Glaziers on building sites set large panes and glazed windows that are too heavy to carry. They need a vacuum glass lifter that hangs from the site crane and that one or two people can steer, turn and tilt by hand, with no drive on either motion. Panes arrive lying flat or standing on racks, and go into the wall upright, often in another orientation than they came in. The same lifter must also handle small panes.

It works outdoors in rain and dust, away from the mains, close to scaffolding. A pane must not fall because the power fails or one part of the vacuum system leaks. The crew must hear of a fault in time, and must not be able to release a pane with a single careless movement.

| Target or limit | Value |
|---|---|
| Yearly volume | 200 |
| Rated load | 600 kg; 300 kg on small panes |
| Smallest pane | 2.5 x 1.5 m at 600 kg; 1.2 x 1.0 m at 300 kg |
| Proof load (EN 13155) | twice the rated load |
| After any single vacuum fault | the rest still holds twice the rated load |
| After power loss | pane held for 5 minutes, with an alarm |
| Release | two separate hand actions |
| Rotation | full circle; locks at most 45° apart, quarter turns included |
| Force to turn a centred 600 kg pane | at most 150 N |
| Pane gripped off centre | 20 mm, still locked |
| Tilt | 90°, held at both ends |
| Upright 600 kg pane | hangs within 5° of plumb |
| Depth in front of the glass | at most 270 mm |
| Own mass | at most 125 kg |
| Crane side | 2 t swivel hook, 26 mm stock, 38 mm bowl |
| Finger room where the guide grip passes other parts | 25 mm (ISO 13854) |
| Energy | 8-hour shift; recharge within 10 hours |

---

**Holding on with half the vacuum gone**

The upright pane settles the suction area, because there the pads hold only by friction. I take 0.5 on clean, dry glass. A 300 mm pad seals about 292 mm, so at -70 kPa it pulls 4.7 kN and holds 2.35 kN in shear. Eight hold 18.8 kN, 3.2 times the 5.9 kN of a 600 kg pane.

Four pads of 425 mm would have the same area, but would have to be moved in and out between large and small panes. With eight, four stay on the frame and four sit on arms that pull out. The inner four span 1,076 x 899 mm and all eight 2,225 x 1,339 mm, which suits both smallest panes.

One vacuum fault must not drop the pane, so there are two circuits of four pads. Splitting them left and right would leave the survivors 675 mm off centre, with 4 kN m twisting the pane. I cross them instead, so that either circuit stays balanced about the hub.

Each circuit has its own pump head, non-return valve, tank, slide valve and filter with water trap. The tanks are the frame's two cross tubes, 1.1 litres each, so they need no room of their own. One grip moves both valves, and a spring catch must be pulled before it slides. Losing power vents nothing. The buzzer sounds at -60 kPa, or when the lifter is switched off with the valve still gripping.

**Where the hook can stand**

The common centre of gravity of a 600 kg pane and a 113 kg lifter lies about 5 mm from the glass. An eye there would hang plumb, but the hook's back stands 45 mm behind its eye. Even an eye at 25 mm would put it 20 mm into the glass. To turn a pane, the hook must also stay in front of the arms, which sweep out to a depth of 112 mm at its height, and leave 25 mm for fingers.

So the hang point gets two settings. Upright, the eye is 183 mm from the glass and 1,028 mm above the hub. The pane turns freely but hangs atan(178/1020) = 10° off plumb. For panes that needn't turn, the same two M12 bolts hold the hook plates cranked by 54°, with the eye at 66 and 957 mm: atan(61/949) = 3.7°. A lift bar 400 mm shorter would save 3.4 kg, but leave 16° and 6°. Cranked as drawn, the upper bolt takes 7.0 kN x 160/56.4 = 19.9 kN, or 118 MPa in double shear through its thread. Class 8.8 stands twice that.

**Turning and tilting by hand**

The frame turns on a flanged spindle in a swivel block. The pane's weight, 89 mm from the rear bush on the glass side, puts 17 kN on that bush and 11 kN on the front one, 47 mm farther out. Rolling bearings would turn more easily, but need seals, grease and setting. Dry PTFE-lined bushes at a friction of 0.08 give about 41 N m, or some 90 N on a handle 470 mm out, so I take those. The spindle is turned from 42CrMo4. At its 40 mm root it sees 5.9 kN x 80 mm = 471 N m, or 75 MPa, and at the step to 30 mm about 140 MPa.

A spring plunger enters one of twelve holes, 84 mm below the hub. A pane 20 mm off centre loads it with 118 N m / 84 mm = 1.4 kN, which bends its 12 mm pin by about 54 MPa.

Held plumb, pane and frame put about 710 N m on the tilt axis. A hand-wound worm gear could tilt it in the air and hold any angle, but the work needs only two angles, and a gearbox would crowd the space between frame and lift bar. I choose a latch. A 25.4 mm rod falls into a notch in the block when the pane is upright, and behind a wear-plate quadrant when it is flat. The rod takes 710/0.078 = 9.1 kN, which bends it by 90 MPa. The 12 mm latch pin sees 4.55 kN x 10.2 mm, or 275 MPa, so it is 42CrMo4 too.

The price is that nobody can tilt a full pane hanging free. It is tilted over its lower edge, resting on the rack, while the crane lifts or lowers.

**Frame, skins and pads**

At 200 a year, sawn tube, laser-cut plate and folded sheet need nothing dearer than drilling and welding jigs. Frame, arms and lift bar are welded S355. A flat pane loads each pad with 736 N, so the arm socket's root carries 736 x (0.80 + 0.185) = 725 N m, about 59 MPa in 63.5 x 2.7 mm tube. The arms overlap their sockets by 310 mm, and one pin holds each.

The guide handle is a bent 25.4 mm tube lying on the sockets. Its front is at 141 mm and the lift bar's back at 171.5 mm, which sets the depth of the hanging gear. With the bar 5 mm nearer, the strap that holds the charger's plug to the handle would pass it at 23.6 mm and the valve grip at 20.5 mm, too little for fingers. Covers are folded 5052 aluminium. Only the pad seals, 1,600 a year, get a mould: EPDM cured round an aluminium plate. Each pad floats 10 mm on a spring, guided by four sleeves, so that all eight meet the glass. The valve grip, a hollow shell with ribs, is printed in PA12.

Pump, 12.8 V 18 Ah battery, charger, gauges, sensors, couplings, plungers, bushes and hook are bought. All of the vacuum and electrics ride on the turning frame, so no hose or wire crosses either axis. Spiral hoses reach the pads through self-closing couplings, which shut when a hose is unplugged to take an arm off.

**Building and servicing it**

The frame is welded, leak-tested and coated, then takes the spindle, vacuum parts, electrics and covers. Arms and pads follow. The swivel block goes on the spindle, and its nut clamps a cap against a shoulder, so it can't jam the hub. Lift bar, tilt pin and hook come last. Water traps drain through an opening in the pump tray's back, and each tank has a drain plug.

**Against the brief**

- Rated load and pane sizes: met at the assumed friction; wet glass is to be tested.
- Proof load: to be tested. The hanging cheeks are the welded pieces to watch, at an estimated 312 MPa of 355: 267 MPa for a lift bar 5 mm nearer the glass, times 42/36 for the load's longer arm on their welds when the pane lies flat. Upright, that arm grows less.
- Single vacuum fault: missed for an upright pane. At -60 kPa one circuit holds 8.0 kN, 1.37 times the load if it hangs plumb and about 1.28 times if it leans by 10°. Even plumb, twice the load needs a friction of 0.73, or a pane of at most 410 kg. Pads of 380 mm, sealing 372, are needed, the inner four 30 mm farther in along their sockets, so that they still fit the smallest panes 20 mm off centre: one circuit then holds 8.0 x (372/292)² = 13.0 kN, twice the load even at 10°, but with only 3% to spare, so the friction of 0.5 must be measured first. The larger pads cover the water traps' opening, which must move to the pump cover, under a lid.
- Five minutes without power: the holding time is to be tested. The alarm sounds if the lifter is switched off or its controller fails, but is missed if the battery itself is flat or unplugged, since that also feeds the buzzer. The buzzer needs a backup battery of its own, charged from the main one; its circuit and its place in the bay are still to be worked out.
- Two-action release: met, the catch is pulled, then the grip slid 12 mm.
- Rotation: met, endless with locks every 30°, but only with the hook plates upright. Cranked, the frame must stay locked, and not at 60° or 120° either way from the place drawn, where an arm stands in the hook's way.
- Turning force: met by the sum, about 90 N, or 100 N with the frame's own weight and the thrust of a leaning pane, and nearly 120 N with the thickest pane.
- Off-centre pane: met at 20 mm, by the sum.
- Tilt: met for 90°, latched at both ends. Tilting by hand is missed for heavy panes, which need the rack and the crane: either the buyer agrees to that, or a hand-wound gear must be added.
- Plumb: missed with the hook plates upright, 10°; met with them cranked for panes up to about 49 mm thick, 3.7° for a thin one plus 0.6° of play in latch and hub. Cranked, a push of about 175 N, 1.5 m below the hub, brings the pane plumb. The smallest 600 kg pane is the thickest, 64 mm of solid glass. With the lifter's own centre of gravity about 86 mm in front of the glass, the common one is then at (113 x 86 - 600 x 32)/713 = -13 mm, and the lifter hangs at atan(79/949) = 4.8°, the pane at 5.4° with the play: missed. Longer hook plates must bring the cranked eye about 10 mm nearer the glass. A 600 kg glazed unit more than about 73 mm thick would still pass 5°. Will the buyer accept 10.5°, or 11.5° for the thickest pane, while a pane is turned?
- Depth: met, 242 mm with the latch open or the plates cranked.
- Mass: met as drawn, 113 kg by estimate. Whether the larger pads stay within the 12 kg left is to be summed.
- Crane hook: met, 713 kg hangs on 2 t, and the 38 mm bowl takes the 25.4 mm sleeve.
- Finger room: met at the guide handle. It passes the bar at 30.6 mm, and at 28.6 mm where a strap holds the charger's plug to it. The valve grip passes the bar at 25.5 mm, and the arms pass the hook at 25.8 mm. Welded sizes may stray by 0.3 mm each, so these two gaps are still to be summed with tolerances. Hands still stay on the handle while the frame turns.
- Shift: to be tested. The battery runs the 5 A pump for 3.6 hours, enough if it runs less than 45% of the time.
- Recharge: met, about 6 hours at 3 A.
- Rain and dust: to be tested under a spray. The covers press on foam tape, but the pump tray's back is open at the water traps.
- Hearing the alarm: the buzzer's 95 dB is to be tried against site noise.

The larger pads, the water traps' new opening, the longer hook plates and the buzzer's backup battery aren't in the model below yet. Release waits for them, for new sums of the cheeks and the mass, for the buyer's answers and for the tests named above.

design.py (build123d, millimetres) builds the pieces and their assembly, and ends with product, the parts list, where each made piece names the folder of its shop programs. Its other words: bodies: what moves as one, the first standing still; joins: how the copies of a body hold; joints: a tree, each at 0 in the pose drawn; after: joints that move first; holds_by: the pair that keeps a setting, or hand, or load; stops: copies that meet at the end of a range; springs: their two ends; order: each copy with the way it comes from, and how far; show: about six seconds of the product at work; stands: false if it is held, hung or bolted down; mounted: what a wall, door or bench holds; slack: loose by nature, but captive; slings: cloth or cord fast to two bodies; carries: the load of its use; yearly: how many are made in a year; spec: the ratings, loads, sizes and flows of such a product; tools: tool points with their payload; harnesses: wires and cables with their ends, holds and runs, cut to length. Part 1 of 3:

FILE: design.py
"""Crane-hung vacuum lifter for glass: eight pads, two vacuum circuits, 600 kg, with no drive on its tilt or rotation.

The pane is turned by hand. A heavy pane is tilted over its lower edge, which rests on the rack while the crane lowers or lifts;
while it hangs free, its weight holds the tilt latch shut."""
import math
from collections import namedtuple

from build123d import *


# Places are given in the lifter's face: x to the right of the hub, y above it, depth from the glass toward the operator.
RIGHT, LEFT, UP, DOWN, OUT, IN = (1, 0, 0), (-1, 0, 0), (0, 1, 0), (0, -1, 0), (0, 0, 1), (0, 0, -1)
CORNERS = [(1, 1), (-1, 1), (-1, -1), (1, -1)]  # upper right, upper left, lower left, lower right
SIDES = (1, -1)

# Stock
SHEET, STRIP, PLATE_5, PLATE_6, PLATE_8, PLATE_13, PLATE_16 = 1.9, 3.04, 4.76, 6.35, 7.94, 12.7, 15.88
TUBE, TUBE_R, BEND_RELIEF = 63.5, 4.5, 1.5
PLAY = 0.3  # what cut, bent and welded sizes may stray

# Threads; G18 and G14 are the pipe threads G1/8 and G1/4 of ISO 228
Thread = namedtuple("Thread", "d pitch drill")
M3, M4, M6, M8, M10 = Thread(3, 0.5, 2.5), Thread(4, 0.7, 3.3), Thread(6, 1, 5), Thread(8, 1.25, 6.8), Thread(10, 1.5, 8.5)
M8_FINE, M10_FINE, M20_FINE, G18, G14 = Thread(8, 1, 7), Thread(10, 1, 9), Thread(20, 1.5, 18.5), Thread(9.73, 0.907, 8.8), Thread(13.16, 1.337, 11.8)
CLINCH_HOLE = {M3: 4.2, M4: 5.4}

# Frame
FRAME_BACK = 52
FRAME_FRONT, FRAME_MID = FRAME_BACK + TUBE, FRAME_BACK + TUBE / 2
WELL_X, WELL_Y = 152, 187  # half sizes of the well round the hub
FRAME_X = WELL_X + TUBE
UPRIGHT_LENGTH, UPRIGHT_WALL = 542, 3.4
TANK_HEIGHT, TANK_WALL, TANK_R = 76.2, 4.76, 7  # the cross tubes are the vacuum tanks, 1.1 litres each
TANK_Y = WELL_Y + TANK_HEIGHT / 2
TANK_PORT_X, TANK_PORT_Y = 85, 12
INDEX_FRONT, INDEX_CORNER = 67, 26
INDEX_BACK = INDEX_FRONT - PLATE_13
INDEX_RADIUS, INDEX_COUNT, INDEX_HOLE = 84, 12, 13

# Sockets and extension arms; lengths run along the arm from the frame's side
# Both are telescoping tube, sold as a matched pair: sides within 0.25, inside seam removed
ARM_ANGLE, ARM_ROOT_Y = 21, 233
SOCKET_LENGTH, SOCKET_WALL = 340, 2.7
ARM_TUBE, ARM_WALL, ARM_R = 57.15, 3.4, 5
ARM_END, ARM_PIN_AT, ARM_PIN, ARM_PIN_HOLE = 850, 305, 12, 12.5
ARM_START = 30  # the arm reaches nearly to its socket's root, so that it doesn't pry the mouth open
ARM_PIN_LENGTH, ARM_CLIP_AT, ARM_CLIP_HOLE, ARM_CLIP_WIRE = 75, 69.5, 3.2, 2.5  # clevis pin ISO 2341 B and its R-clip
INNER_PAD_AT, OUTER_PAD_AT = 185, 800
EYE_R, EYE_HOLE, EYE_STAND, EYE_FOOT, TOP_EYE_AT, SIDE_EYE_AT = 23, 20, 31, 58, 57, 250

# Pads
PAD_R, PAD_BOSS_R, PAD_TOP, PAD_FLOAT = 150, 85, 22, 10
PAD_CORE_R, PAD_CORE_RIM, PAD_SKIN = 120, 5, 3
PAD_CORE = PAD_TOP - PLATE_16
PAD_RIBS, PAD_RIB_WIDTH, PAD_RIB_HEIGHT, PAD_CHANNEL = (18, 38, 57, 89, 104, 118), 7, 2, 8
PAD_LIP = 5  # the free lip stands so far proud of the ribs, and spreads as the vacuum draws them onto the glass
LIP_DEPTH = PAD_CORE - PAD_SKIN - PAD_RIB_HEIGHT - PAD_LIP
PAD_PORT = 73
PAD_SCREEN, SCREEN_THICK, SCREEN_LIP = 16, 2, 1
PAD_SCREWS = [(a * 22, b * 47) for a, b in CORNERS]
GUIDE_D, GUIDE_BORE = 16, 8.4  # a pad slides on four sleeves, which its bolts clamp to its plate
PAD_WASHER_D, PAD_WASHER = 24, 2
MOUNT_WIDTH, MOUNT_LENGTH, MOUNT_R, MOUNT_HOLE = 76, 126, 16, GUIDE_D + 1
MOUNT_BACK = FRAME_BACK - PLATE_6
SPRING_D, SPRING_WIRE, SPRING_COILS, SPRING_FREE, SPRING_SEAT = 28, 2.5, 3, 35, 6
BUFFER_FLANGE, BUFFER_D, BUFFER_PEG = 2, 21, 12
SPRING_FITTED = MOUNT_BACK - BUFFER_FLANGE - PAD_TOP + SPRING_SEAT
HUB_HEIGHT = ARM_ROOT_Y + OUTER_PAD_AT * math.sin(math.radians(ARM_ANGLE)) + PAD_R

# Guide handle
HANDLE_D, HANDLE_WALL, HANDLE_BEND = 25.4, 2.6, 55
HANDLE_HALF = [(360, 314), (474, 210), (474, -208), (154, -472)]
HANDLE_PATH = HANDLE_HALF + [(-x, y) for x, y in reversed(HANDLE_HALF)]
HANDLE_DEPTH = FRAME_FRONT + HANDLE_D / 2  # it lies on the sockets, and passes the lift bar with more than the 25 mm that ISO 13854 asks for fingers

# Housing
HOUSING_X, HOUSING_Y, CUT_X, CUT_Y = 350, 275, 245, 178
RECESS_X, RECESS_Y, SEAM_X, SEAM_GAP = 155, 192, 222, 0.5
COVER_FACE, COVER_FLANGE, COVER_SCREW_DEPTH = 145, 27, 131
TRAY_X, TRAY_BACK, TRAY_TOP, TRAY_LAP, TRAY_CORNER_WALL = HOUSING_X - SHEET, FRAME_BACK - SHEET, 141, 15, 75
WALL_X = TRAY_X - SHEET
WALL_SCREW_Y, TAB_Y, SADDLE_X, SADDLE_WIDTH, TAB_HEIGHT = 110, 172, 138, 20, 24
GAUGE_X, GAUGE_Y, GAUGE_D, GAUGE_HEIGHT, GAUGE_NECK = 282, 150, 62, 35.5, 8
RING_D, RING_BORE, RING_CIRCLE = 85, 58, 75
RING_SCREWS = [(RING_CIRCLE / 2 * math.sin(math.radians(a)), RING_CIRCLE / 2 * math.cos(math.radians(a))) for a in (0, 120, 240)]
CUT_WAY = Vector(CUT_X - HOUSING_X, HOUSING_Y - CUT_Y).normalized()
TAPE_WIDTH, TAPE_THICK, TAPE_END = 12, 4, 203
PANEL_X, PANEL_Y, PANEL, PANEL_SINK = -276, -161, (108, 46), 10
PANEL_FACE = COVER_FACE - PANEL_SINK
BLANK_X, BLANK_Y, BLANK_CUT, BLANK_LAP = -235, -58, (32, 104), 14
RIVET_HOLE = 3.3  # as cut; the powder leaves 3.1
BLANK_RIVETS = [(a * 23, b * 22) for a, b in CORNERS] + [(0, s * 59) for s in SIDES]
TRAP_OPENING_AT, TRAP_OPENING = (280, -143), (60, 66)  # the water traps are seen and drained through the pump tray's back

# Blind rivets
BLIND_RIVET_D = 3  # body diameter
BLIND_RIVET_GRIP = 2 * SHEET  # stack that it is set in
BLIND_RIVET_HEAD = 6.3  # head diameter
BLIND_RIVET_RIM = 0.45  # thickness of the head's rim, over the sheet
BLIND_RIVET_CROWN = 1.3  # height of the head over the sheet
BLIND_RIVET_SINK = 0.0  # depth of the 120 degree countersink, 0 for a dome head
BLIND_RIVET_BULB = 4.3  # diameter of the set blind end
BLIND_RIVET_MANDREL = 2  # mandrel diameter

# Swivel block and spindle
BLOCK_WIDTH, BLOCK_FRONT, BLOCK_LOW, TAIL_FRONT, TAIL_END = 56, 133, -36, 87, -134
SLIDE_GAP, SLIDE_THICK = 1, 4
BLOCK_BACK = INDEX_FRONT + SLIDE_GAP + SLIDE_THICK
PIVOT_DEPTH, PIVOT_Y, TILT_PIN, BUSH_D, BUSH_FLANGE = 106, 28, 20, 23, 1.5
CAM_R = 86
# The spindle runs dry in two flanged bushes. The rated load bends it by 75 MPa at its root and 140 at its taper, and turns with 90 N on the handle.
REAR_JOURNAL, FRONT_JOURNAL, JOURNAL_PLAY, END_PLAY = 40, 30, 0.08, 0.2
HUB_BUSH_WALL, HUB_BUSH_LENGTH, HUB_BUSH_BEND, SEAT_LENGTH = 2, 16, 2, 15
REAR_BUSH_RIM, FRONT_BUSH_RIM = 53, 42  # flanges of wrapped bushes, ISO 3547
REAR_SEAT_D, FRONT_SEAT_D = REAR_JOURNAL + 2 * HUB_BUSH_WALL, FRONT_JOURNAL + 2 * HUB_BUSH_WALL
ROOT_R, TAPER_R, TAPER_FROM, TAPER_TO, TAPER_ROOM_D, TAPER_ROOM_TO, BLOCK_BORE = 2, 5, 87, 92, 41, 94, 31
SPINDLE_ROOT, SPINDLE_SHOULDER = BLOCK_BACK - HUB_BUSH_WALL, BLOCK_FRONT + HUB_BUSH_WALL + END_PLAY
TONGUE_DEPTH, TONGUE_LOW, SLOT_WIDTH, DOWEL, DOWEL_Y = 12, 48, 13.5, 6, (58, 98)
FLANGE_D, FLANGE_THICK, FLANGE_SCREW_R, PILOT_D, SPINDLE_END = 94, 12, 37, 52, 165
FLANGE_SCREWS = [(FLANGE_SCREW_R * math.sin(math.radians(a)), s * FLANGE_SCREW_R * math.cos(math.radians(a))) for s in SIDES for a in (-33, 0, 33)]
LOCK_WASHER = 2.5
CAP_D = 42
NUT_SEAT = SPINDLE_SHOULDER + PLATE_6
NUT_PIN_DEPTH = NUT_SEAT + 18.5
SLIDE_SCREWS, SLIDE_WIDTH, SLIDE_HEIGHT = [(s * 17, -119) for s in SIDES], 54, 26
SLIDE_HOLE, SLIDE_SINK = 4.5, 9.6
TILT_PLAY = 0.06  # as ground; the pin's zinc leaves 0.04
STEP_R = 9  # the end mill rounds the corner above the tail

# Lift bar and latch
BAR_FRONT, BAR_LOW, BAR_TOP, BAR_WALL, BAR_MITRE = 235, 77, 962, 4.76, 20
BAR_MID = BAR_FRONT - TUBE / 2
BAR_BOLTS, BAR_BOLT_HOLE, BAR_SPARE_HOLES = (933, 852), 12.5, (413, 384)
CHEEK_X, CHEEK_BACK, CHEEK_FRONT, CHEEK_TOP, CHEEK_LOW, CHEEK_RAIL = TUBE / 2 + PLATE_8, 179, 228, 210, -2, 12
HOOK_DEPTH, HOOK_Y, HOOK_HOLE, SLEEVE_D, HOOK_PLATE_R = 183, 1028, 16.5, 25.4, 22
# The hang point has two settings, changed with the lifter set down. Upright, as drawn, the hook plates keep the hook in front of the turning arms.
# For a pane that needn't be turned, the same two bolts, of class 8.8, hold them cranked toward the glass, as nearly over the load as the hook can stand.
HOOK_CRANK, CRANK_ASIDE, CRANK_Y = 54, 17, (870, 915)  # the upright plates cover these holes in the bar
CRANK_BOLTS = [Vector(BAR_MID + s * CRANK_ASIDE, y) for s, y in zip(SIDES, CRANK_Y)]
HOOK_BOWL, HOOK_STOCK, HOOK_NECK = 19, 26, 115
ROD_D, ROD_CHAMFER = 25.4, 0.5  # between the latch plates
ROD_END_D, LATCH_Y, LATCH_PIN, LATCH_WASHER, LATCH_LEVER, LATCH_R = 19.05, 106, 12, 2.5, 92, 17
LATCH_NOSE = 13  # a flat so far above the rod lets the open latch pass the uprights as the frame turns
NOTCH = ROD_D + 1
LATCH_X = CHEEK_X + LATCH_WASHER + 2 * PLAY
LATCH_GRIP_D, LATCH_GRIP_LENGTH = 19.05, 100
LATCH_OPEN, LIMIT_PIN, LIMIT_LENGTH, LIMIT_RADIUS, LIMIT_HOLE = 13.5, 8, 100, 36, 18  # a pin through both latch plates ends their lift in a wide hole of the bar
LIMIT_ASIDE, OPEN_SIN, OPEN_COS = (LIMIT_HOLE - LIMIT_PIN) / 2, math.sin(math.radians(LATCH_OPEN)), math.cos(math.radians(LATCH_OPEN))
LIMIT_PLACE = (BAR_MID + LIMIT_RADIUS * OPEN_SIN - LIMIT_ASIDE * OPEN_COS, LATCH_Y + LIMIT_RADIUS * OPEN_COS + LIMIT_ASIDE * OPEN_SIN)
TORSION_WIRE, TORSION_R, TORSION_TURNS, TORSION_PITCH, TORSION_FREE = 3, 8.25, 13.5, 3.55, 90
LEG_LEAN = math.asin((TORSION_R + (LIMIT_PIN + TORSION_WIRE) / 2) / LIMIT_RADIUS)
TORSION_LEG = (TUBE / 2 - BAR_WALL - (TORSION_R + TORSION_WIRE / 2) * math.cos(LEG_LEAN)) / math.sin(LEG_LEAN)
TORSION_TIPS = [(s * TORSION_R, -TORSION_LEG, -s * TORSION_TURNS * TORSION_PITCH / 2) for s in SIDES]
STOP, STOP_LENGTH, UPRIGHT_STOP_Y, FLAT_STOP_DEPTH = 12.7, 16, 70, 218
TILT, OVERRUN = 90, 1  # the stops lie beyond the latched places, so that the latch always falls in
STOP_PLACES = [(UPRIGHT_STOP_Y, BLOCK_FRONT + STOP / 2 + (UPRIGHT_STOP_Y + STOP_LENGTH - PIVOT_Y) * math.radians(OVERRUN)),
               (PIVOT_Y + TAIL_FRONT - PIVOT_DEPTH + (FLAT_STOP_DEPTH + STOP / 2 - PIVOT_DEPTH) * math.radians(OVERRUN), FLAT_STOP_DEPTH)]
# SL safety clips: the pin, its groove's diameter and width, the pin's end beyond the groove, the clip's strip and width
Clip = namedtuple("Clip", "pin groove slot end strip width")
TILT_CLIP, LATCH_CLIP = Clip(TILT_PIN, 16, 1.5, 5, 0.8, 30), Clip(LATCH_PIN, 9, 1.2, 4, 0.5, 22)
TILT_GROOVE_AT, LATCH_GROOVE_AT = CHEEK_X, LATCH_X + PLATE_6
INDEX_TRAVEL, INDEX_PIN, INDEX_FLATS, INDEX_GUIDE = 12, 12, 10, 12
INDEX_NUT, INDEX_TOP = 10, 17

# Manifolds and slide valve
MANIFOLD, MANIFOLD_Y, MANIFOLD_LENGTH, MANIFOLD_CROSS = 31.75, 135, 52, 19
RED, GREEN = 108, 80  # depths of the two circuits' couplings
COLOUR = {RED: "red", GREEN: "green"}
MANIFOLD_DEPTH, CHANNEL = (RED + GREEN) / 2, (RED - GREEN) / 2
MANIFOLD_SCREW, COUPLING_HOLE, COUPLING_LENGTH = 10, 21, 56
VALVE_X, VALVE_Y, VALVE_RED, VALVE_GREEN, VALVE_TRAVEL = 392, 12, 94, 66, 12
VALVE_DEPTH = (VALVE_RED + VALVE_GREEN) / 2
GRIP_WIDTH, GRIP_LENGTH, GRIP_BACK, GRIP_FRONT = 34, 104, 49, 146
GRIP_WALL, GRIP_RIB = 3, 3
GRIP_VENT = 18  # at release the air reaches the pads through the lower rib, round the stems
REED_Y, REED_DEPTH, REED_LENGTH, REED_GAP, MAGNET_D, MAGNET_THICK = -10, 64, 38, 3, 5, 3  # the magnet faces the reed switch at release
REED_TIP = VALVE_X - GRIP_WIDTH / 2 - REED_GAP
BRACKET_SPAN, BRACKET_WIDTH, BRACKET_WEB, BRACKET_BEND = GRIP_LENGTH + VALVE_TRAVEL, 54, VALVE_X + 21, 5
STEM_D, STEM_LENGTH, STEM_PORT_AT, STEM_PORT, CIRCLIP_GROOVE = 14, 134, 6, 1.5, 13.4
VALVE_SLEEVE_D, VALVE_SLEEVE_LENGTH, ORING_AT, ORING_GROOVE_D, ORING_GROOVE, CHAMBER = 25, 32, 12, 17.3, 2.65, 17
CATCH_Y, CATCH_PIN, CATCH_HOLE, SLEEVE_PLAY = VALVE_Y - 26, 5, 6.5, 0.1
POST, POST_PORT_DEPTH = 25.4, 88
POST_LENGTH = COVER_FACE - GAUGE_HEIGHT - FRAME_BACK
FITTING_LENGTH, FILTER_LENGTH, CHECK_LENGTH, SENSOR_LENGTH = 19, 50, 34, 45
ELBOW_RISE, ELBOW_REACH, PAD_ELBOW_RISE, PAD_ELBOW_REACH = 14, 21, 15.5, 23.5
HOSE_D, HOSE_BORE, HOSE_INSERT, COIL_R = 8, 5, 10, 23

# Pump and electrics
PUMP_X, PUMP_Y, PUMP_HEAD_Y, PUMP_HEAD_WIDTH, PUMP_PORT, PUMP_BOX, MOUNT_HEIGHT, MOUNT_TAPPED = 264, 12, 50, 52, 63, 24, 15, 4
PUMP_FEET = [(a * 33, b * 24) for a, b in CORNERS]
PUMP_BASE = FRAME_BACK + MOUNT_HEIGHT
BATTERY_X, BATTERY_Y, BATTERY = -267, 20, (100, 140, 75)  # three rows of four 32700 cells, 32.3 x 70.5, with their protection board at one end
CLAMP_WIDTH, CLAMP_FOOT, CLAMP_EAR, CLAMP_STUD = 25, 22, 14, 84
FOAM, FOAM_FITTED, FOAM_AT = 3, 2, 53
BOARD_X, BOARD_Y, BOARD, BOARD_STAND = -264, -146, (86, 84, 1.6), 10
BOARD_HOLES = [(a * 38, b * 37) for a, b in CORNERS]
SWITCH_Y, SWITCH_CUT = -88, (28.5, 22)
LAMPS_X, BUZZER_X, TEST_X, LAMPS_CUT, BUZZER_D = -311, -278, -243, (30, 18), 28
SNAP_IN_PLAY, BUZZER_PLAY = 0.3, 0.5  # in the cut-outs as cut, before their powder
SNAP_IN_BODY, BUZZER_BODY, SWITCH_BODY, SWITCH_TABS = 12, 16, 17, (5, -5)  # behind the faces that they sit in
CHARGER, STRAP_WIDTH, STRAP_THICK = (135, 42), 20, 2
CHARGER_Y = -WELL_Y - TANK_HEIGHT - CHARGER[1] / 2
PLUG_ALONG, PLUG_THICK = 218, 14  # the mains plug is strapped to the handle's lower right run
TIE_MOUNT_HEIGHT = 4.5
TIE_MOUNTS = [(a * 190, b * 255, FRAME_FRONT) for a, b in CORNERS] + [(167, -100, FRAME_FRONT), (24, -208, FRAME_FRONT), (-184, -218, FRAME_FRONT),
                                                                     (-331, 15, FRAME_BACK), (-324, -76, FRAME_BACK), *[(-24, s * 246, FRAME_FRONT) for s in SIDES],
                                                                     (320, -48, FRAME_BACK), (296, -192, FRAME_BACK)]

BASE = (Align.CENTER, Align.CENTER, Align.MIN)
HANG = (Align.CENTER, Align.CENTER, Align.MAX)
Bore = namedtuple("Bore", "at along d depth thread thread_depth reamed", defaults=(None, 0, False))


def heading(angle):
    return Vector(math.cos(math.radians(angle)), math.sin(math.radians(angle)))


def tapped(at, along, thread, depth, thread_depth=None):
    return Bore(at, along, thread.drill, depth, thread, thread_depth or depth)


def reamed(at, along, d, depth):
    return Bore(at, along, d, depth, reamed=True)


# Drilled holes, each in its piece's coordinates
TANK_HOLES = [tapped((TANK_PORT_X, s * TANK_PORT_Y, TUBE / 2), IN, G18, 10, 8) for s in SIDES] + [tapped((TANK_PORT_X, 0, -TUBE / 2), OUT, G18, 10, 8)]
MOUNT_HOLES = [Bore((x, y, PLATE_6), IN, MOUNT_HOLE, 13) for x, y in PAD_SCREWS]
INDEX_HOLES = [Bore((INDEX_RADIUS * math.cos(2 * math.pi * k / INDEX_COUNT), INDEX_RADIUS * math.sin(2 * math.pi * k / INDEX_COUNT), PLATE_13), IN, INDEX_HOLE, 18) for k in range(INDEX_COUNT)]
INDEX_HOLES += [tapped((x, y, PLATE_13), IN, M10, 20, 16) for x, y in FLANGE_SCREWS]
SOCKET_HOLES = [Bore((ARM_PIN_AT, TUBE / 2, 0), DOWN, ARM_PIN_HOLE, TUBE + 6)]
ARM_HOLES = [Bore((ARM_PIN_AT, ARM_TUBE / 2, 0), DOWN, ARM_PIN_HOLE, TUBE)]
BAR_HOLES = [Bore((TUBE / 2, y, 0), LEFT, d, TUBE + 6) for d, heights in ((LATCH_PIN + 0.2, [LATCH_Y]), (BAR_BOLT_HOLE, BAR_BOLTS), (8.5, BAR_SPARE_HOLES)) for y in heights]
BAR_HOLES += [Bore((TUBE / 2, bolt.Y, bolt.X - BAR_MID), LEFT, BAR_BOLT_HOLE, TUBE + 6) for bolt in CRANK_BOLTS]
BAR_HOLES += [Bore((TUBE / 2, LIMIT_PLACE[1], LIMIT_PLACE[0] - BAR_MID), LEFT, LIMIT_HOLE, TUBE + 6)]
CHEEK_HOLES = [reamed((PIVOT_DEPTH, PIVOT_Y, PLATE_8), IN, TILT_PIN, 16), Bore((BAR_MID, LATCH_Y, PLATE_8), IN, LATCH_PIN + 0.2, 14), Bore((*LIMIT_PLACE, PLATE_8), IN, LIMIT_HOLE, 14)]
LATCH_HOLES = [Bore((BAR_MID, LATCH_Y, PLATE_6), IN, LATCH_PIN + 0.2, 12), Bore((BAR_MID, LATCH_Y + LIMIT_RADIUS, PLATE_6), IN, LIMIT_PIN, 12)]
QUADRANT_HOLES = [Bore((BLOCK_FRONT - TONGUE_DEPTH / 2, y, PLATE_13), IN, DOWEL, 17) for y in DOWEL_Y]
SPINDLE_HOLES = [Bore((x, y, INDEX_BACK - FLANGE_THICK), OUT, 10.5, 17) for x, y in FLANGE_SCREWS] + [Bore((M20_FINE.d / 2, 0, NUT_PIN_DEPTH), LEFT, 4, 23)]
PAD_HOLES = [tapped((x, y, PAD_TOP), IN, M8, 22, 19) for x, y in PAD_SCREWS] + [tapped((0, -PAD_PORT, PAD_TOP), IN, G14, 23, 19)]
SADDLE_INNER, SADDLE_OUTER = RECESS_Y + SEAM_GAP + SHEET, HOUSING_Y - SHEET - PLAY
SADDLE_HOLES = [Bore((0, y, COVER_SCREW_DEPTH - FRAME_FRONT), along, CLINCH_HOLE[M4], 7) for y, along in ((SADDLE_INNER, UP), (SADDLE_OUTER, DOWN))]
TAB_HOLES = [tapped((0, COVER_SCREW_DEPTH - FRAME_FRONT, PLATE_5), IN, M4, 9, 7)]
BRACKET_HOLES = [tapped((BRACKET_WEB + PLATE_5, CATCH_Y - VALVE_Y, 0), LEFT, M10_FINE, 10, 8)]
BRACKET_HOLES += [Bore((VALVE_X, s * (BRACKET_SPAN / 2 + PLATE_5), depth - VALVE_DEPTH), (0, -s, 0), 14.29, 10) for s in SIDES for depth in (VALVE_RED, VALVE_GREEN)]
MANIFOLD_HOLES = [hole for z in (CHANNEL, -CHANNEL) for hole in (
    tapped((-MANIFOLD_CROSS, MANIFOLD / 2, z), DOWN, G18, 20, 8), tapped((-MANIFOLD_CROSS, -MANIFOLD / 2, z), UP, G18, 20, 8),
    tapped((0, 0, z), LEFT, G14, 13, 10), tapped((-MANIFOLD, 0, z), RIGHT, G18, 22, 7.5))]
MANIFOLD_HOLES += [tapped((0, s * MANIFOLD_SCREW, 0), LEFT, M4, 13, 10) for s in SIDES]
POST_HOLES = [tapped((0, 0, POST_LENGTH), IN, G14, 29, 14), tapped((-POST / 2, 0, POST_PORT_DEPTH - FRAME_BACK), RIGHT, G18, 13, 11), tapped((0, 0, 0), OUT, M6, 18, 14)]


# Features that several pieces share

def drill(holes):
    """Drills, and taps, the piece that is being built."""
    for hole in holes:
        with Locations(Plane(hole.at, z_dir=hole.along)):
            Cylinder(hole.d / 2, hole.depth, align=BASE, mode=Mode.SUBTRACT)
            if hole.thread:
                Cylinder(hole.thread.d / 2, hole.thread_depth, align=BASE, mode=Mode.SUBTRACT)


def outline(*corners):
    """A sketch through corners (x, y), or (x, y, radius) where they are rounded."""
    turn = sum(a[0] * b[1] - a[1] * b[0] for a, b in zip(corners, corners[1:] + corners[:1]))
    with BuildSketch(mode=Mode.PRIVATE) as shape:
        Polygon(*[c[:2] for c in (corners if turn > 0 else corners[::-1])], align=None)
        for corner in corners:
            if len(corner) > 2:
                fillet(shape.vertices().sort_by_distance((*corner[:2], 0))[0], corner[2])
    return shape.sketch


def box_section(width, height, wall, radius):
    with BuildSketch(mode=Mode.PRIVATE) as section:
        RectangleRounded(width, height, radius)
        RectangleRounded(width - 2 * wall, height - 2 * wall, radius - wall, mode=Mode.SUBTRACT)
    return section.sketch


def turned(*profile):
    """A round piece from its half section (radius, z)."""
    with BuildPart() as piece:
        with BuildSketch(Plane.XZ):
            add(outline(*profile))
        revolve(axis=Axis.Z)
    return piece.part


def fold_up(start, end, height, way=1, reliefs=(0, 0)):
    """Adds a flange of SHEET along a face's edge; the face lies to the left of start to end, and from there toward way."""
    length, along = (end - start).length, (end - start).normalized()
    across = Plane(start, x_dir=(along.Y, -along.X, 0), z_dir=-along)
    extrude(across.offset(-reliefs[0]) * bend_section(way), length - sum(reliefs), dir=along)
    extrude(across * outline((SHEET, way * 2 * SHEET), (2 * SHEET, way * 2 * SHEET), (2 * SHEET, way * height), (SHEET, way * height)), length, dir=along)


def bend_section(way):
    with BuildSketch(mode=Mode.PRIVATE) as bend:
        with Locations((0, way * 2 * SHEET)):
            Circle(2 * SHEET)
            Circle(SHEET, mode=Mode.SUBTRACT)
        with Locations((SHEET, way * SHEET)):
            Rectangle(2 * SHEET, 2 * SHEET, mode=Mode.INTERSECT)
    return bend.sketch


def pan(corners, folded, height, way=1):
    """Adds a pan of SHEET: its outside corners anticlockwise, and the numbers of the edges that are folded."""
    count, lines = len(corners), []
    for k in range(count):
        along = (Vector(*corners[(k + 1) % count]) - Vector(*corners[k])).normalized()
        lines.append((Vector(*corners[k]) + Vector(-along.Y, along.X) * 2 * SHEET * (k in folded), along))
    flat = [p + a * ((q - p).cross(b).Z / a.cross(b).Z) for (p, a), (q, b) in zip(lines[-1:] + lines, lines)]
    extrude(outline(*[(p.X, p.Y) for p in flat]), SHEET, dir=(0, 0, way))
    for k in folded:
        fold_up(flat[k], flat[(k + 1) % count], height, way, [BEND_RELIEF * ((k + s) % count in folded) for s in (-1, 1)])


# The welded frame

def make_upright():
    with BuildPart() as upright:
        with BuildSketch(Plane.XZ):
            add(box_section(TUBE, TUBE, UPRIGHT_WALL, TUBE_R))
        extrude(amount=UPRIGHT_LENGTH / 2, both=True)
    return upright.part


def make_vacuum_tank():
    """Closed at both ends by the uprights, to which it is welded all round."""
    with BuildPart() as tank:
        with BuildSketch(Plane.YZ):
            add(box_section(TANK_HEIGHT, TUBE, TANK_WALL, TANK_R))
        extrude(amount=WELL_X, both=True)
        drill(TANK_HOLES)
    return tank.part


def make_index_plate():
    with BuildPart() as plate:
        with BuildSketch() as blank:
            Rectangle(2 * WELL_X, 2 * WELL_Y)
            chamfer(blank.vertices(), INDEX_CORNER)  # the corners drain the well
            Circle(PILOT_D / 2 + 0.2, mode=Mode.SUBTRACT)
            with Locations((0, -WELL_Y)):
                Rectangle(STRAP_WIDTH + 6, 4 * STRAP_THICK, mode=Mode.SUBTRACT)  # way for the charger's strap
        extrude(amount=PLATE_13)
        drill(INDEX_HOLES)
    return plate.part


def make_arm_socket():
    with BuildPart() as socket:
        with BuildSketch(Plane.YZ.offset(SOCKET_LENGTH)):
            add(box_section(TUBE, TUBE, SOCKET_WALL, TUBE_R))
        extrude(amount=-SOCKET_LENGTH - TUBE)
        split(bisect_by=Plane.YZ.rotated((0, 0, -ARM_ANGLE)))
        drill(SOCKET_HOLES)
    return socket.part


def make_extension_arm():
    with BuildPart() as arm:
        with BuildSketch(Plane.YZ.offset(ARM_START)):
            add(box_section(ARM_TUBE, ARM_TUBE, ARM_WALL, ARM_R))
        extrude(amount=ARM_END - ARM_START)
        drill(ARM_HOLES)
    return arm.part


def make_lashing_eye():
    with BuildPart() as eye:
        with BuildSketch():
            Polygon((-EYE_FOOT / 2, 0), (EYE_FOOT / 2, 0), (EYE_R, 8), (EYE_R, EYE_STAND), (-EYE_R, EYE_STAND), (-EYE_R, 8), align=None)
            with Locations((0, EYE_STAND)):
                Circle(EYE_R)
                Circle(EYE_HOLE / 2, mode=Mode.SUBTRACT)
        extrude(amount=PLATE_6)
    return eye.part


def make_pad_mount():
    with BuildPart() as mount:
        with BuildSketch():
            RectangleRounded(MOUNT_WIDTH, MOUNT_LENGTH, MOUNT_R)
            Circle(BUFFER_PEG / 2 + 0.1, mode=Mode.SUBTRACT)
        extrude(amount=PLATE_6)
        drill(MOUNT_HOLES)
    return mount.part


def make_mount_packer():
    """Brings the slimmer arm's pad into the plane of the inner pads"""
    with BuildPart() as packer:
        with BuildSketch():
            RectangleRounded(MOUNT_WIDTH + 12, ARM_TUBE - 2 * ARM_R, 3)
        extrude(amount=STRIP)
    return packer.part


def make_guide_handle():
    with BuildPart() as handle:
        with BuildLine() as path:
            FilletPolyline(*HANDLE_PATH, radius=HANDLE_BEND)
        with BuildSketch(Plane(HANDLE_PATH[0], z_dir=Vector(HANDLE_PATH[1]) - Vector(HANDLE_PATH[0]))):
            Circle(HANDLE_D / 2)
            Circle(HANDLE_D / 2 - HANDLE_WALL, mode=Mode.SUBTRACT)
        sweep(path=path.line)
    return handle.part


def tray_pan(side):
    """Floor and three walls of a bay, with the holes that both bays have; the arm sockets close it above and below."""
    slope = math.atan2(HOUSING_Y - CUT_Y, HOUSING_X - CUT_X)
    corner = CUT_Y - SHEET * math.tan((math.pi / 2 - slope) / 2)
    end = (TRAY_X - TRAY_CORNER_WALL * math.cos(slope), corner + TRAY_CORNER_WALL * math.sin(slope))
    heel = (end[0] - 12 * math.sin(slope), end[1] - 12 * math.cos(slope))
    upper = [(TRAY_X, corner), end, heel, (FRAME_X - TRAY_LAP, heel[1])]
    pan([(side * x, side * y) for x, y in [(x, -y) for x, y in reversed(upper)] + upper], (2, 3, 4), TRAY_TOP - TRAY_BACK)
    wall_holes(side, COUPLING_HOLE, [(s * MANIFOLD_Y, depth) for s in SIDES for depth in (RED, GREEN)])
    wall_holes(side, 4.5, [(a * MANIFOLD_Y + b * MANIFOLD_SCREW, MANIFOLD_DEPTH) for a, b in CORNERS])
    wall_holes(side, CLINCH_HOLE[M4], [(s * WALL_SCREW_Y, COVER_SCREW_DEPTH) for s in SIDES])
    floor_holes(6.6, [(side * GAUGE_X, GAUGE_Y)])


def wall_holes(side, d, places):
    drill([Bore((side * TRAY_X, y, depth - TRAY_BACK), (-side, 0, 0), d, SHEET) for y, depth in places])


def floor_holes(d, places):
    drill([Bore((x, y, 0), OUT, d, SHEET) for x, y in places])


def make_pump_tray():
    with BuildPart() as tray:
        tray_pan(1)
        wall_holes(1, 12, [(VALVE_Y + s * (STEM_LENGTH / 2 + ELBOW_RISE), depth) for s in SIDES for depth in (VALVE_RED, VALVE_GREEN)])
        floor_holes(4.4, [(PUMP_X + x, PUMP_Y + y) for x, y in PUMP_FEET])
        wall_holes(1, M8_FINE.d + 0.4, [(REED_Y, REED_DEPTH)])
        with BuildSketch():
            with Locations(TRAP_OPENING_AT):
                RectangleRounded(*TRAP_OPENING, 10)
        extrude(amount=SHEET, mode=Mode.SUBTRACT)
    return tray.part


def make_battery_tray():
    with BuildPart() as tray:
        tray_pan(-1)
        wall_holes(-1, CLINCH_HOLE[M4], [(0, COVER_SCREW_DEPTH)])
        with Locations((-TRAY_X, SWITCH_Y, MANIFOLD_DEPTH - TRAY_BACK)):
            Box(4 * SHEET, *[size + SNAP_IN_PLAY for size in SWITCH_CUT], mode=Mode.SUBTRACT)
        floor_holes(4, [(BATTERY_X, BATTERY_Y + s * CLAMP_STUD) for s in SIDES])
        floor_holes(CLINCH_HOLE[M3], [(BOARD_X + x, BOARD_Y + y) for x, y in BOARD_HOLES])
    return tray.part


def make_cover_saddle():
    """Carries a cover strip, and lets the hoses pass beneath it"""
    a, b = SADDLE_INNER, SADDLE_OUTER
    with BuildPart() as saddle:
        with BuildSketch(Plane.YZ):
            add(outline((a, TAB_HEIGHT), (a, 0, 2 * STRIP), (b, 0, 2 * STRIP), (b, TAB_HEIGHT), (b - STRIP, TAB_HEIGHT),
                        (b - STRIP, STRIP, STRIP), (a + STRIP, STRIP, STRIP), (a + STRIP, TAB_HEIGHT)))
        extrude(amount=SADDLE_WIDTH / 2, both=True)
        drill(SADDLE_HOLES)
    return saddle.part


def make_cover_tab():
    with BuildPart() as tab:
        with BuildSketch():
            add(outline((-SADDLE_WIDTH / 2, 0), (SADDLE_WIDTH / 2, 0), (SADDLE_WIDTH / 2, TAB_HEIGHT, 4), (-SADDLE_WIDTH / 2, TAB_HEIGHT, 4)))
        extrude(amount=PLATE_5)
        drill(TAB_HOLES)
    return tab.part


def make_valve_bracket():
    inner, outer, web = BRACKET_SPAN / 2, BRACKET_SPAN / 2 + PLATE_5, BRACKET_WEB + PLATE_5
    with BuildPart() as bracket:
        with BuildSketch():
            add(outline((TRAY_X, -outer), (web, -outer, BRACKET_BEND + PLATE_5), (web, outer, BRACKET_BEND + PLATE_5), (TRAY_X, outer), (TRAY_X, inner),
                        (BRACKET_WEB, inner, BRACKET_BEND), (BRACKET_WEB, -inner, BRACKET_BEND), (TRAY_X, -inner)))
        extrude(amount=BRACKET_WIDTH / 2, both=True)
        drill(BRACKET_HOLES)
    return bracket.part


# Covers

def side_cover(side):
    upper = [(HOUSING_X, CUT_Y), (CUT_X, HOUSING_Y), (SEAM_X, HOUSING_Y), (SEAM_X, RECESS_Y), (RECESS_X, RECESS_Y)]
    with BuildPart() as cover:
        pan([(side * x, side * y) for x, y in [(x, -y) for x, y in reversed(upper)] + upper], (2, 3, 4, 5, 6, 9), COVER_FLANGE, -1)
        with Locations((side * GAUGE_X, GAUGE_Y)):
            Hole(GAUGE_D / 2 + 1)
            with Locations(*RING_SCREWS):
                Hole(CLINCH_HOLE[M3] / 2)
        for x, y in ((HOUSING_X - SHEET, WALL_SCREW_Y), (RECESS_X, TAB_Y)):
            drill([Bore((side * x, s * y, COVER_SCREW_DEPTH - COVER_FACE), (side, 0, 0), 5, SHEET) for s in SIDES])
    return cover.part


def make_pump_cover():
    return side_cover(1)


def make_battery_cover():
    plain = side_cover(-1)
    with BuildPart() as cover:
        add(plain)
        with BuildSketch():
            with Locations((PANEL_X, PANEL_Y)):
                Rectangle(*PANEL)
            with Locations((BLANK_X, BLANK_Y)):
                Rectangle(*BLANK_CUT)
                with Locations(*BLANK_RIVETS):
                    Circle(RIVET_HOLE / 2)
        extrude(amount=-SHEET, mode=Mode.SUBTRACT)
        drill([Bore((-HOUSING_X, 0, COVER_SCREW_DEPTH - COVER_FACE), RIGHT, 5, SHEET)])
    return cover.part


def make_control_panel():
    """A shallow pan behind the battery cover, so that the controls lie under its face; its corners are welded shut."""
    length, width = PANEL
    with BuildPart() as panel:
        pan([(a * (length / 2 + SHEET), b * (width / 2 + SHEET)) for a, b in CORNERS], (0, 1, 2, 3), PANEL_SINK)
        with BuildSketch(Plane.XY.offset(2 * SHEET)):
            with GridLocations(0, width + SHEET, 1, 2):
                Rectangle(length - PLAY, SHEET)
            with GridLocations(length + SHEET, 0, 2, 1):
                Rectangle(SHEET, width - PLAY)
        extrude(amount=PANEL_SINK - 2 * SHEET)
        with BuildSketch():
            for x, cut in ((LAMPS_X, LAMPS_CUT), (TEST_X, SWITCH_CUT)):
                with Locations((x - PANEL_X, 0)):
                    Rectangle(*[size + SNAP_IN_PLAY for size in cut], rotation=90)
            with Locations((BUZZER_X - PANEL_X, 0)):
                Circle((BUZZER_D + BUZZER_PLAY) / 2)
        extrude(amount=SHEET, mode=Mode.SUBTRACT)
    return panel.part


def make_blanking_plate():
    with BuildPart() as plate:
        with BuildSketch():
            RectangleRounded(*[size + 2 * BLANK_LAP for size in BLANK_CUT], 5)
            with Locations(*BLANK_RIVETS):
                Circle(RIVET_HOLE / 2, mode=Mode.SUBTRACT)
        extrude(amount=SHEET)
    return plate.part


def make_cover_strip():
    end, low, relief = SEAM_X - SEAM_GAP, RECESS_Y + SEAM_GAP, 5
    right = [(RECESS_X, low), (RECESS_X, low + relief), (RECESS_X + 2, low + relief), (RECESS_X + 2, low), (end, low), (end, HOUSING_Y)]
    with BuildPart() as strip:
        pan(right + [(-x, y) for x, y in reversed(right)], (5, 11), COVER_FLANGE, -1)
        drill([Bore((s * SADDLE_X, low, COVER_SCREW_DEPTH - COVER_FACE), UP, 5, HOUSING_Y - low) for s in SIDES])
    return strip.part


def make_gauge_ring():
    with BuildPart() as ring:
        with BuildSketch():
            Circle(RING_D / 2)
            Circle(RING_BORE / 2, mode=Mode.SUBTRACT)
            with Locations(*RING_SCREWS):
                Circle(1.7, mode=Mode.SUBTRACT)
        extrude(amount=SHEET)
    return ring.part


# Hub

REAR_R, FRONT_R = (REAR_JOURNAL - JOURNAL_PLAY) / 2, (FRONT_JOURNAL - JOURNAL_PLAY) / 2
SPINDLE_PROFILE = [(0, INDEX_BACK - FLANGE_THICK), (FLANGE_D / 2 - 1, INDEX_BACK - FLANGE_THICK), (FLANGE_D / 2, INDEX_BACK - FLANGE_THICK + 1),
                   (FLANGE_D / 2, INDEX_BACK), (PILOT_D / 2, INDEX_BACK), (PILOT_D / 2, SPINDLE_ROOT - 0.5), (PILOT_D / 2 - 0.5, SPINDLE_ROOT),
                   (REAR_R, SPINDLE_ROOT, ROOT_R), (REAR_R, TAPER_FROM), (FRONT_R, TAPER_TO, TAPER_R), (FRONT_R, SPINDLE_SHOULDER - 1),
                   (FRONT_R - 0.5, SPINDLE_SHOULDER), (M20_FINE.d / 2, SPINDLE_SHOULDER), (M20_FINE.d / 2, SPINDLE_END - 1.2), (M20_FINE.d / 2 - 1.2, SPINDLE_END), (0, SPINDLE_END)]


def make_spindle():
    with BuildPart() as spindle:
        with BuildSketch(Plane.XZ):
            add(outline(*SPINDLE_PROFILE))
        revolve(axis=Axis.Z)
        drill(SPINDLE_HOLES)
    return spindle.part


def make_swivel_block():
    with BuildPart() as block:
        with BuildSketch(Plane.ZY):
            top = PIVOT_Y + CAM_R
            add(outline((BLOCK_BACK, PIVOT_Y), (BLOCK_FRONT, PIVOT_Y), (BLOCK_FRONT, top + 1), (BLOCK_BACK, top + 1)))
            with Locations((PIVOT_DEPTH, PIVOT_Y)):
                Circle(CAM_R, mode=Mode.INTERSECT)
            add(outline((BLOCK_BACK, TAIL_END), (TAIL_FRONT, TAIL_END), (TAIL_FRONT, BLOCK_LOW, STEP_R), (BLOCK_FRONT, BLOCK_LOW), (BLOCK_FRONT, PIVOT_Y), (BLOCK_BACK, PIVOT_Y)))
            with Locations((PIVOT_DEPTH, LATCH_Y + NOTCH / 2 - 3)):
                SlotCenterToCenter(NOTCH, NOTCH, rotation=90, mode=Mode.SUBTRACT)  # the latch rod lies here
            with Locations((PIVOT_DEPTH, PIVOT_Y)):
                Circle(BUSH_D / 2, mode=Mode.SUBTRACT)
            with Locations(*[(BLOCK_FRONT - TONGUE_DEPTH / 2, y) for y in DOWEL_Y]):
                Circle(DOWEL / 2, mode=Mode.SUBTRACT)
        extrude(amount=BLOCK_WIDTH / 2, both=True)
        with BuildSketch(Plane.XY.offset(BLOCK_FRONT)):
            with Locations((0, TONGUE_LOW + CAM_R / 2)):
                SlotCenterToCenter(CAM_R, SLOT_WIDTH, rotation=90)
        extrude(amount=-TONGUE_DEPTH, mode=Mode.SUBTRACT)
        drill([Bore((0, 0, BLOCK_BACK), OUT, REAR_SEAT_D, SEAT_LENGTH), Bore((0, 0, BLOCK_BACK), OUT, TAPER_ROOM_D, TAPER_ROOM_TO - BLOCK_BACK),
               Bore((0, 0, BLOCK_FRONT), IN, FRONT_SEAT_D, SEAT_LENGTH)])
        drill([Bore((0, 0, BLOCK_BACK), OUT, BLOCK_BORE, BLOCK_FRONT - BLOCK_BACK), tapped((0, -INDEX_RADIUS, BLOCK_BACK), OUT, M20_FINE, TAIL_FRONT - BLOCK_BACK)])
        drill([tapped((x, y, BLOCK_BACK), OUT, M4, TAIL_FRONT - BLOCK_BACK) for x, y in SLIDE_SCREWS])
        for d, axis, ends, size in ((REAR_SEAT_D, Axis.Z, [0], HUB_BUSH_BEND), (FRONT_SEAT_D, Axis.Z, [-1], HUB_BUSH_BEND), (BUSH_D, Axis.X, [0, -1], BUSH_FLANGE)):
            mouths = block.edges().filter_by(GeomType.CIRCLE).filter_by(lambda edge: abs(2 * edge.radius - d) < 0.01).sort_by(axis)
            chamfer([mouths[k] for k in ends], size)  # clears the bend under the flange of an ISO 3547 bush
    return block.part

def make_latch_quadrant():
    """The latch rod rides on its arc, and falls behind its end when the pane lies flat"""
    root, end, far = BLOCK_FRONT - TONGUE_DEPTH + PLAY, PIVOT_Y + NOTCH / 2, 2 * CAM_R
    with BuildPart() as quadrant:
        with BuildSketch():
            add(outline((root, TONGUE_LOW), (BLOCK_FRONT + PLAY, TONGUE_LOW), (BLOCK_FRONT + PLAY, end), (PIVOT_DEPTH + far, end), (root, far)))
            with Locations((PIVOT_DEPTH, PIVOT_Y)):
                Circle(CAM_R, mode=Mode.INTERSECT)
        extrude(amount=PLATE_13)
        drill(QUADRANT_HOLES)
    return quadrant.part


def make_slide_pad():
    """Runs clear of the index plate, and keeps the tail from scoring it if the frame is knocked"""
    with BuildPart() as pad:
        with BuildSketch():
            RectangleRounded(SLIDE_WIDTH, SLIDE_HEIGHT, 4)
        extrude(amount=SLIDE_THICK)
        with Locations(*[(x, 0, SLIDE_THICK) for x, _ in SLIDE_SCREWS]):
            CounterSinkHole(SLIDE_HOLE / 2, SLIDE_SINK / 2, counter_sink_angle=90)
    return pad.part


def make_bearing_cap():
    """Carries a flat pane on the front bush's flange. It seats on the spindle's shoulder, so the nut can't jam the hub."""
    with BuildPart() as cap:
        Cylinder(CAP_D / 2, PLATE_6, align=BASE)
        Hole(M20_FINE.d / 2 + 0.2)
    return cap.part


def grooved_pin(d, groove_at, clip):
    with BuildPart() as pin:
        Cylinder(d / 2, 2 * (groove_at + clip.slot + clip.end))
        chamfer(pin.edges().filter_by(GeomType.CIRCLE), 1)
        with BuildSketch(Plane.XZ):
            with Locations(*[(d / 2, s * (groove_at + clip.slot / 2)) for s in SIDES]):
                Rectangle(d - clip.groove, clip.slot)
        revolve(axis=Axis.Z, mode=Mode.SUBTRACT)
    return pin.part


def make_tilt_pin():
    return grooved_pin(TILT_PIN - TILT_PLAY, TILT_GROOVE_AT, TILT_CLIP)


def make_latch_pin():
    return grooved_pin(LATCH_PIN, LATCH_GROOVE_AT, LATCH_CLIP)


# Lift bar

def make_lift_bar():
    with BuildPart() as bar:
        with BuildSketch(Plane.XZ):
            add(box_section(TUBE, TUBE, BAR_WALL, TANK_R))
        extrude(amount=-BAR_TOP)
        split(bisect_by=Plane((0, BAR_LOW, TUBE / 2), z_dir=(0, 1, math.tan(math.radians(BAR_MITRE)))))  # clears the quadrant
        drill(BAR_HOLES)
    return bar.part


def make_cheek():
    ledge, rail = LATCH_Y - ROD_D / 2, CHEEK_FRONT - CHEEK_RAIL
    with BuildPart() as cheek:
        with BuildSketch():
            add(outline((CHEEK_FRONT, CHEEK_TOP, 4), (CHEEK_FRONT, CHEEK_LOW, 24), (79, CHEEK_LOW, 28), (79, 44, 25), (95, 70, 20), (92, ledge, 4),
                        (124, ledge, 6), (CHEEK_BACK, 132, 20), (CHEEK_BACK, CHEEK_TOP, 4)))
            add(outline((rail, 70, 4), (rail, CHEEK_LOW + CHEEK_RAIL, 13), (126, CHEEK_LOW + CHEEK_RAIL, 4)), mode=Mode.SUBTRACT)
        extrude(amount=PLATE_8)
        drill(CHEEK_HOLES)
    return cheek.part


def make_tilt_stop():
    with BuildPart() as stop:
        Box(STOP, STOP, STOP_LENGTH, align=BASE)
    return stop.part


def make_hook_plate():
    """Bolted upright through its lower and upper holes, or cranked through its lower and middle ones."""
    eye, (upper, lower) = (HOOK_DEPTH, HOOK_Y), [(BAR_MID, y) for y in BAR_BOLTS]
    middle = Vector(lower) + (CRANK_BOLTS[1] - CRANK_BOLTS[0]).rotate(Axis.Z, -HOOK_CRANK)
    with BuildPart() as plate:
        with BuildSketch():
            add(outline(eye, lower, (middle.X, middle.Y)))
            offset(amount=HOOK_PLATE_R)
            with Locations(eye):
                Circle(HOOK_HOLE / 2, mode=Mode.SUBTRACT)
            with Locations(lower, middle, upper):
                Circle(BAR_BOLT_HOLE / 2, mode=Mode.SUBTRACT)
        extrude(amount=PLATE_8)
    return plate.part


def make_hook_sleeve():
    with BuildPart() as sleeve:
        Cylinder(SLEEVE_D / 2, TUBE)
        chamfer(sleeve.edges().filter_by(GeomType.CIRCLE), 0.5)
        Hole(HOOK_HOLE / 2)
    return sleeve.part


def make_latch_plate():
    with BuildPart() as plate:
        with BuildSketch() as crank:
            with Locations(((PIVOT_DEPTH + BAR_MID) / 2, LATCH_Y)):
                SlotCenterToCenter(BAR_MID - PIVOT_DEPTH, 2 * LATCH_R)
            with Locations((BAR_MID, LATCH_Y + LATCH_LEVER / 2)):
                SlotCenterToCenter(LATCH_LEVER, 2 * LATCH_R, rotation=90)
            fillet(crank.vertices().sort_by_distance((BAR_MID - LATCH_R, LATCH_Y + LATCH_R, 0))[0], 8)
            with Locations((PIVOT_DEPTH, LATCH_Y)):
                Circle(ROD_END_D / 2 + 0.2, mode=Mode.SUBTRACT)
            with Locations(Location((PIVOT_DEPTH, LATCH_Y), LATCH_OPEN) * Pos(0, LATCH_NOSE)):
                Rectangle(4 * LATCH_R, LATCH_R, align=(Align.CENTER, Align.MIN), mode=Mode.SUBTRACT)
        extrude(amount=PLATE_6)
        drill(LATCH_HOLES)
    return plate.part


ROD_LENGTH = 2 * (LATCH_X + PLATE_6 + 3)


def make_latch_rod():
    """Its shoulders space the latch plates; its ends pass through them, and are welded outside."""
    with BuildPart() as rod:
        Cylinder(ROD_END_D / 2, ROD_LENGTH)
        chamfer(rod.edges().filter_by(GeomType.CIRCLE), ROD_CHAMFER)
        Cylinder(ROD_D / 2, 2 * LATCH_X)
    return rod.part


def make_latch_handle():
    with BuildPart() as handle:
        Cylinder(LATCH_GRIP_D / 2, LATCH_GRIP_LENGTH, align=BASE)
        chamfer(handle.edges().sort_by(Axis.Z)[-1], 2)
    return handle.part


def make_latch_spring():
    """On the latch pin between the bar's sides, with one leg on the limit pin and one on the bar's front wall; the handle takes about 25 N"""
    first, last = map(Vector, TORSION_TIPS)
    halves = round(2 * TORSION_TURNS)
    with BuildPart() as spring:
        with BuildLine() as path:
            coil = Helix(TORSION_PITCH, last.Z - first.Z, TORSION_R, center=(0, 0, first.Z), mode=Mode.PRIVATE)
            Line(first, coil @ 0)
            add([coil.trim(k / halves, (k + 1) / halves) for k in range(halves)])
            Line(coil @ 1, last)
        with BuildSketch(Plane(first, z_dir=UP)):
            Circle(TORSION_WIRE / 2)
        sweep(path=path.line)
    return spring.part


# Pads

def make_pad_plate():
    with BuildPart() as plate:
        with BuildSketch(Plane.XZ):
            add(outline((0, PAD_CORE), (PAD_CORE_R, PAD_CORE), (PAD_CORE_R, PAD_CORE + PAD_CORE_RIM), (PAD_BOSS_R, PAD_CORE + PAD_CORE_RIM),
                        (PAD_BOSS_R, PAD_TOP - 1), (PAD_BOSS_R - 1, PAD_TOP), (0, PAD_TOP)))
        revolve(axis=Axis.Z)
        drill([Bore((0, 0, PAD_TOP), IN, SPRING_D + 2, SPRING_SEAT), *PAD_HOLES])
    return plate.part


SEAL_BACK = [(PAD_R, LIP_DEPTH), (PAD_R, LIP_DEPTH + 1.5), (136, 12, 20), (PAD_BOSS_R, 17)]
SEAL_FACE = [(0, PAD_CORE - PAD_SKIN), (123, PAD_CORE - PAD_SKIN), (128, 6), (135, 6), (148, LIP_DEPTH)]


def make_pad_seal():
    face = PAD_CORE - PAD_SKIN
    with BuildPart() as seal:
        with BuildSketch(Plane.XZ):
            add(outline(*SEAL_FACE, *SEAL_BACK, (PAD_BOSS_R, PAD_CORE + PAD_CORE_RIM), (PAD_CORE_R, PAD_CORE + PAD_CORE_RIM), (PAD_CORE_R, PAD_CORE), (0, PAD_CORE)))
        revolve(axis=Axis.Z)
        with BuildSketch(Plane.XY.offset(face)):
            for radius in reversed(PAD_RIBS):
                Circle(radius + PAD_RIB_WIDTH / 2)
                Circle(radius - PAD_RIB_WIDTH / 2, mode=Mode.SUBTRACT)
            for angle in (0, 45, 90, 135):
                Rectangle(2 * PAD_R, PAD_CHANNEL, rotation=angle, mode=Mode.SUBTRACT)
        extrude(amount=-PAD_RIB_HEIGHT)
        drill([Bore((0, -PAD_PORT, PAD_CORE), IN, d, depth) for d, depth in ((PAD_SCREEN - 0.5, SCREEN_THICK), (PAD_SCREEN - 2 * SCREEN_LIP, PAD_SKIN))])  # a lip keeps the screen in
    return seal.part


BUFFER_PROFILE = [(0, -5), (BUFFER_PEG / 2 - 0.5, -5), (BUFFER_PEG / 2, -4.5), (BUFFER_PEG / 2, 0), (SPRING_D / 2 + 1, 0), (SPRING_D / 2 + 1, BUFFER_FLANGE), (BUFFER_D / 2, BUFFER_FLANGE),
                  (BUFFER_D / 2, BUFFER_FLANGE + SPRING_FITTED - PAD_FLOAT - 1), (BUFFER_D / 2 - 1, BUFFER_FLANGE + SPRING_FITTED - PAD_FLOAT), (0, BUFFER_FLANGE + SPRING_FITTED - PAD_FLOAT)]


def make_pad_buffer():
    """Seats and guides the spring, and ends the pad's travel"""
    with BuildPart() as buffer:
        with BuildSketch(Plane.XZ):
            add(outline(*BUFFER_PROFILE))
        revolve(axis=Axis.Z)
    return buffer.part


def make_pad_spring():
    with BuildPart() as spring:
        Cylinder(SPRING_D / 2, SPRING_FITTED, align=BASE)
        Hole(SPRING_D / 2 - SPRING_WIRE)
    return spring.part


# Vacuum parts

def make_manifold():
    """Two separate crosses of bores, one for each circuit"""
    with BuildPart() as manifold:
        Box(MANIFOLD, MANIFOLD, MANIFOLD_LENGTH, align=(Align.MAX, Align.CENTER, Align.CENTER))
        drill(MANIFOLD_HOLES)
    return manifold.part


def make_gauge_post():
    with BuildPart() as post:
        Box(POST, POST, POST_LENGTH, align=BASE)
        drill(POST_HOLES)
    return post.part


CIRCLIP_AT, CIRCLIP_SLOT = BRACKET_SPAN / 2 + PLATE_5 + PLAY, 1.1  # groove of DIN 471 14 x 1
STEM_BORES = [tapped((0, 0, s * STEM_LENGTH / 2), (0, 0, -s), G18, STEM_LENGTH / 2 - STEM_PORT_AT + 2, 8) for s in SIDES]
STEM_HOLES = [Bore(tuple(heading(a) * STEM_D / 2 + (0, 0, s * STEM_PORT_AT)), tuple(-heading(a)), STEM_PORT, 4) for s in SIDES for a in range(0, 360, 60)]


def make_valve_stem():
    """Two blind bores, tank above and pads below, each with a ring of holes that are narrower than the O-ring which passes over them."""
    with BuildPart() as stem:
        Cylinder(STEM_D / 2, STEM_LENGTH)
        chamfer(stem.edges().filter_by(GeomType.CIRCLE), 0.5)
        with BuildSketch(Plane.XZ):
            with Locations(*[(STEM_D / 2, s * (CIRCLIP_AT + CIRCLIP_SLOT / 2)) for s in SIDES]):
                Rectangle(STEM_D - CIRCLIP_GROOVE, CIRCLIP_SLOT)
        revolve(axis=Axis.Z, mode=Mode.SUBTRACT)
        drill(STEM_BORES + STEM_HOLES)
    return stem.part


def make_valve_sleeve():
    """Down, its chamber joins the stem's cross holes; up, it shuts the tank's and leaves the pads' open to the air."""
    with BuildPart() as sleeve:
        Cylinder(VALVE_SLEEVE_D / 2, VALVE_SLEEVE_LENGTH)
        chamfer(sleeve.edges().filter_by(GeomType.CIRCLE), 0.5)
        Hole((STEM_D + SLEEVE_PLAY) / 2)
        Cylinder(ORING_GROOVE_D / 2, CHAMBER, mode=Mode.SUBTRACT)
        with Locations(*[(0, 0, s * ORING_AT) for s in SIDES]):
            Cylinder(ORING_GROOVE_D / 2, ORING_GROOVE, mode=Mode.SUBTRACT)
    return sleeve.part


GRIP_LOW, MAGNET_Y = -BRACKET_SPAN / 2, REED_Y - VALVE_Y - VALVE_TRAVEL
GRIP_STEM_HOLES = [Bore((0, GRIP_LOW, depth), UP, STEM_D + 0.5, GRIP_LENGTH) for depth in (VALVE_RED, VALVE_GREEN)]
RIB_PITCH = VALVE_SLEEVE_LENGTH + GRIP_RIB + PLAY
GRIP_VENTS = [Bore((0, -(RIB_PITCH + GRIP_RIB) / 2, depth), UP, GRIP_VENT, GRIP_RIB) for depth in (VALVE_RED, VALVE_GREEN)]


def grip_body(inset):
    """The grip's outside with its finger slot or, set in by the wall, the room inside it."""
    low, high, back, front = GRIP_LOW + inset, GRIP_LOW + GRIP_LENGTH - inset, GRIP_BACK + inset, GRIP_FRONT - inset
    rim, middle, shoulder = Plane.YZ.offset(-GRIP_WIDTH / 2), (low + high) / 2, front - 9
    with BuildPart() as body:
        with BuildSketch(rim) as side:
            with BuildLine():
                Polyline((low, shoulder), (low, back), (high, back), (high, shoulder))
                ThreePointArc((high, shoulder), (middle, front), (low, shoulder))
            make_face()
            fillet(side.vertices(), 8 - inset)
        extrude(amount=GRIP_WIDTH - inset)
        fillet(body.faces().sort_by(Axis.X)[-1].edges(), 5 - inset)
        with BuildSketch(rim):
            with Locations((middle, GRIP_FRONT - 24)):
                SlotCenterToCenter(GRIP_LENGTH - 48, 19 + 2 * inset)
        extrude(amount=GRIP_WIDTH, mode=Mode.SUBTRACT)
    return body.part


def make_valve_grip():
    """A shell that is open toward the housing; the sleeves lie between its two ribs."""
    with BuildPart() as grip:
        with BuildSketch(Plane.XY.offset(GRIP_BACK)):
            with GridLocations(0, RIB_PITCH, 1, 2):
                Rectangle(GRIP_WIDTH, GRIP_RIB)
        extrude(amount=GRIP_FRONT - GRIP_BACK - 24)
        with BuildSketch(Plane.YZ.offset(-GRIP_WIDTH / 2)):
            SlotCenterPoint((MAGNET_Y, GRIP_BACK), (MAGNET_Y, REED_DEPTH), MAGNET_D + 2 * GRIP_WALL)
        extrude(amount=MAGNET_THICK + GRIP_WALL)
        add(grip_body(0), mode=Mode.INTERSECT)
        add(grip_body(0) - grip_body(GRIP_WALL))
        drill(GRIP_STEM_HOLES + GRIP_VENTS + [Bore((-GRIP_WIDTH / 2, MAGNET_Y, REED_DEPTH), RIGHT, MAGNET_D + 0.2, MAGNET_THICK)])
        drill([Bore((GRIP_WIDTH / 2, CATCH_Y - VALVE_Y - lift, VALVE_DEPTH), LEFT, CATCH_HOLE, GRIP_WALL) for lift in (0, VALVE_TRAVEL)])
    return grip.part
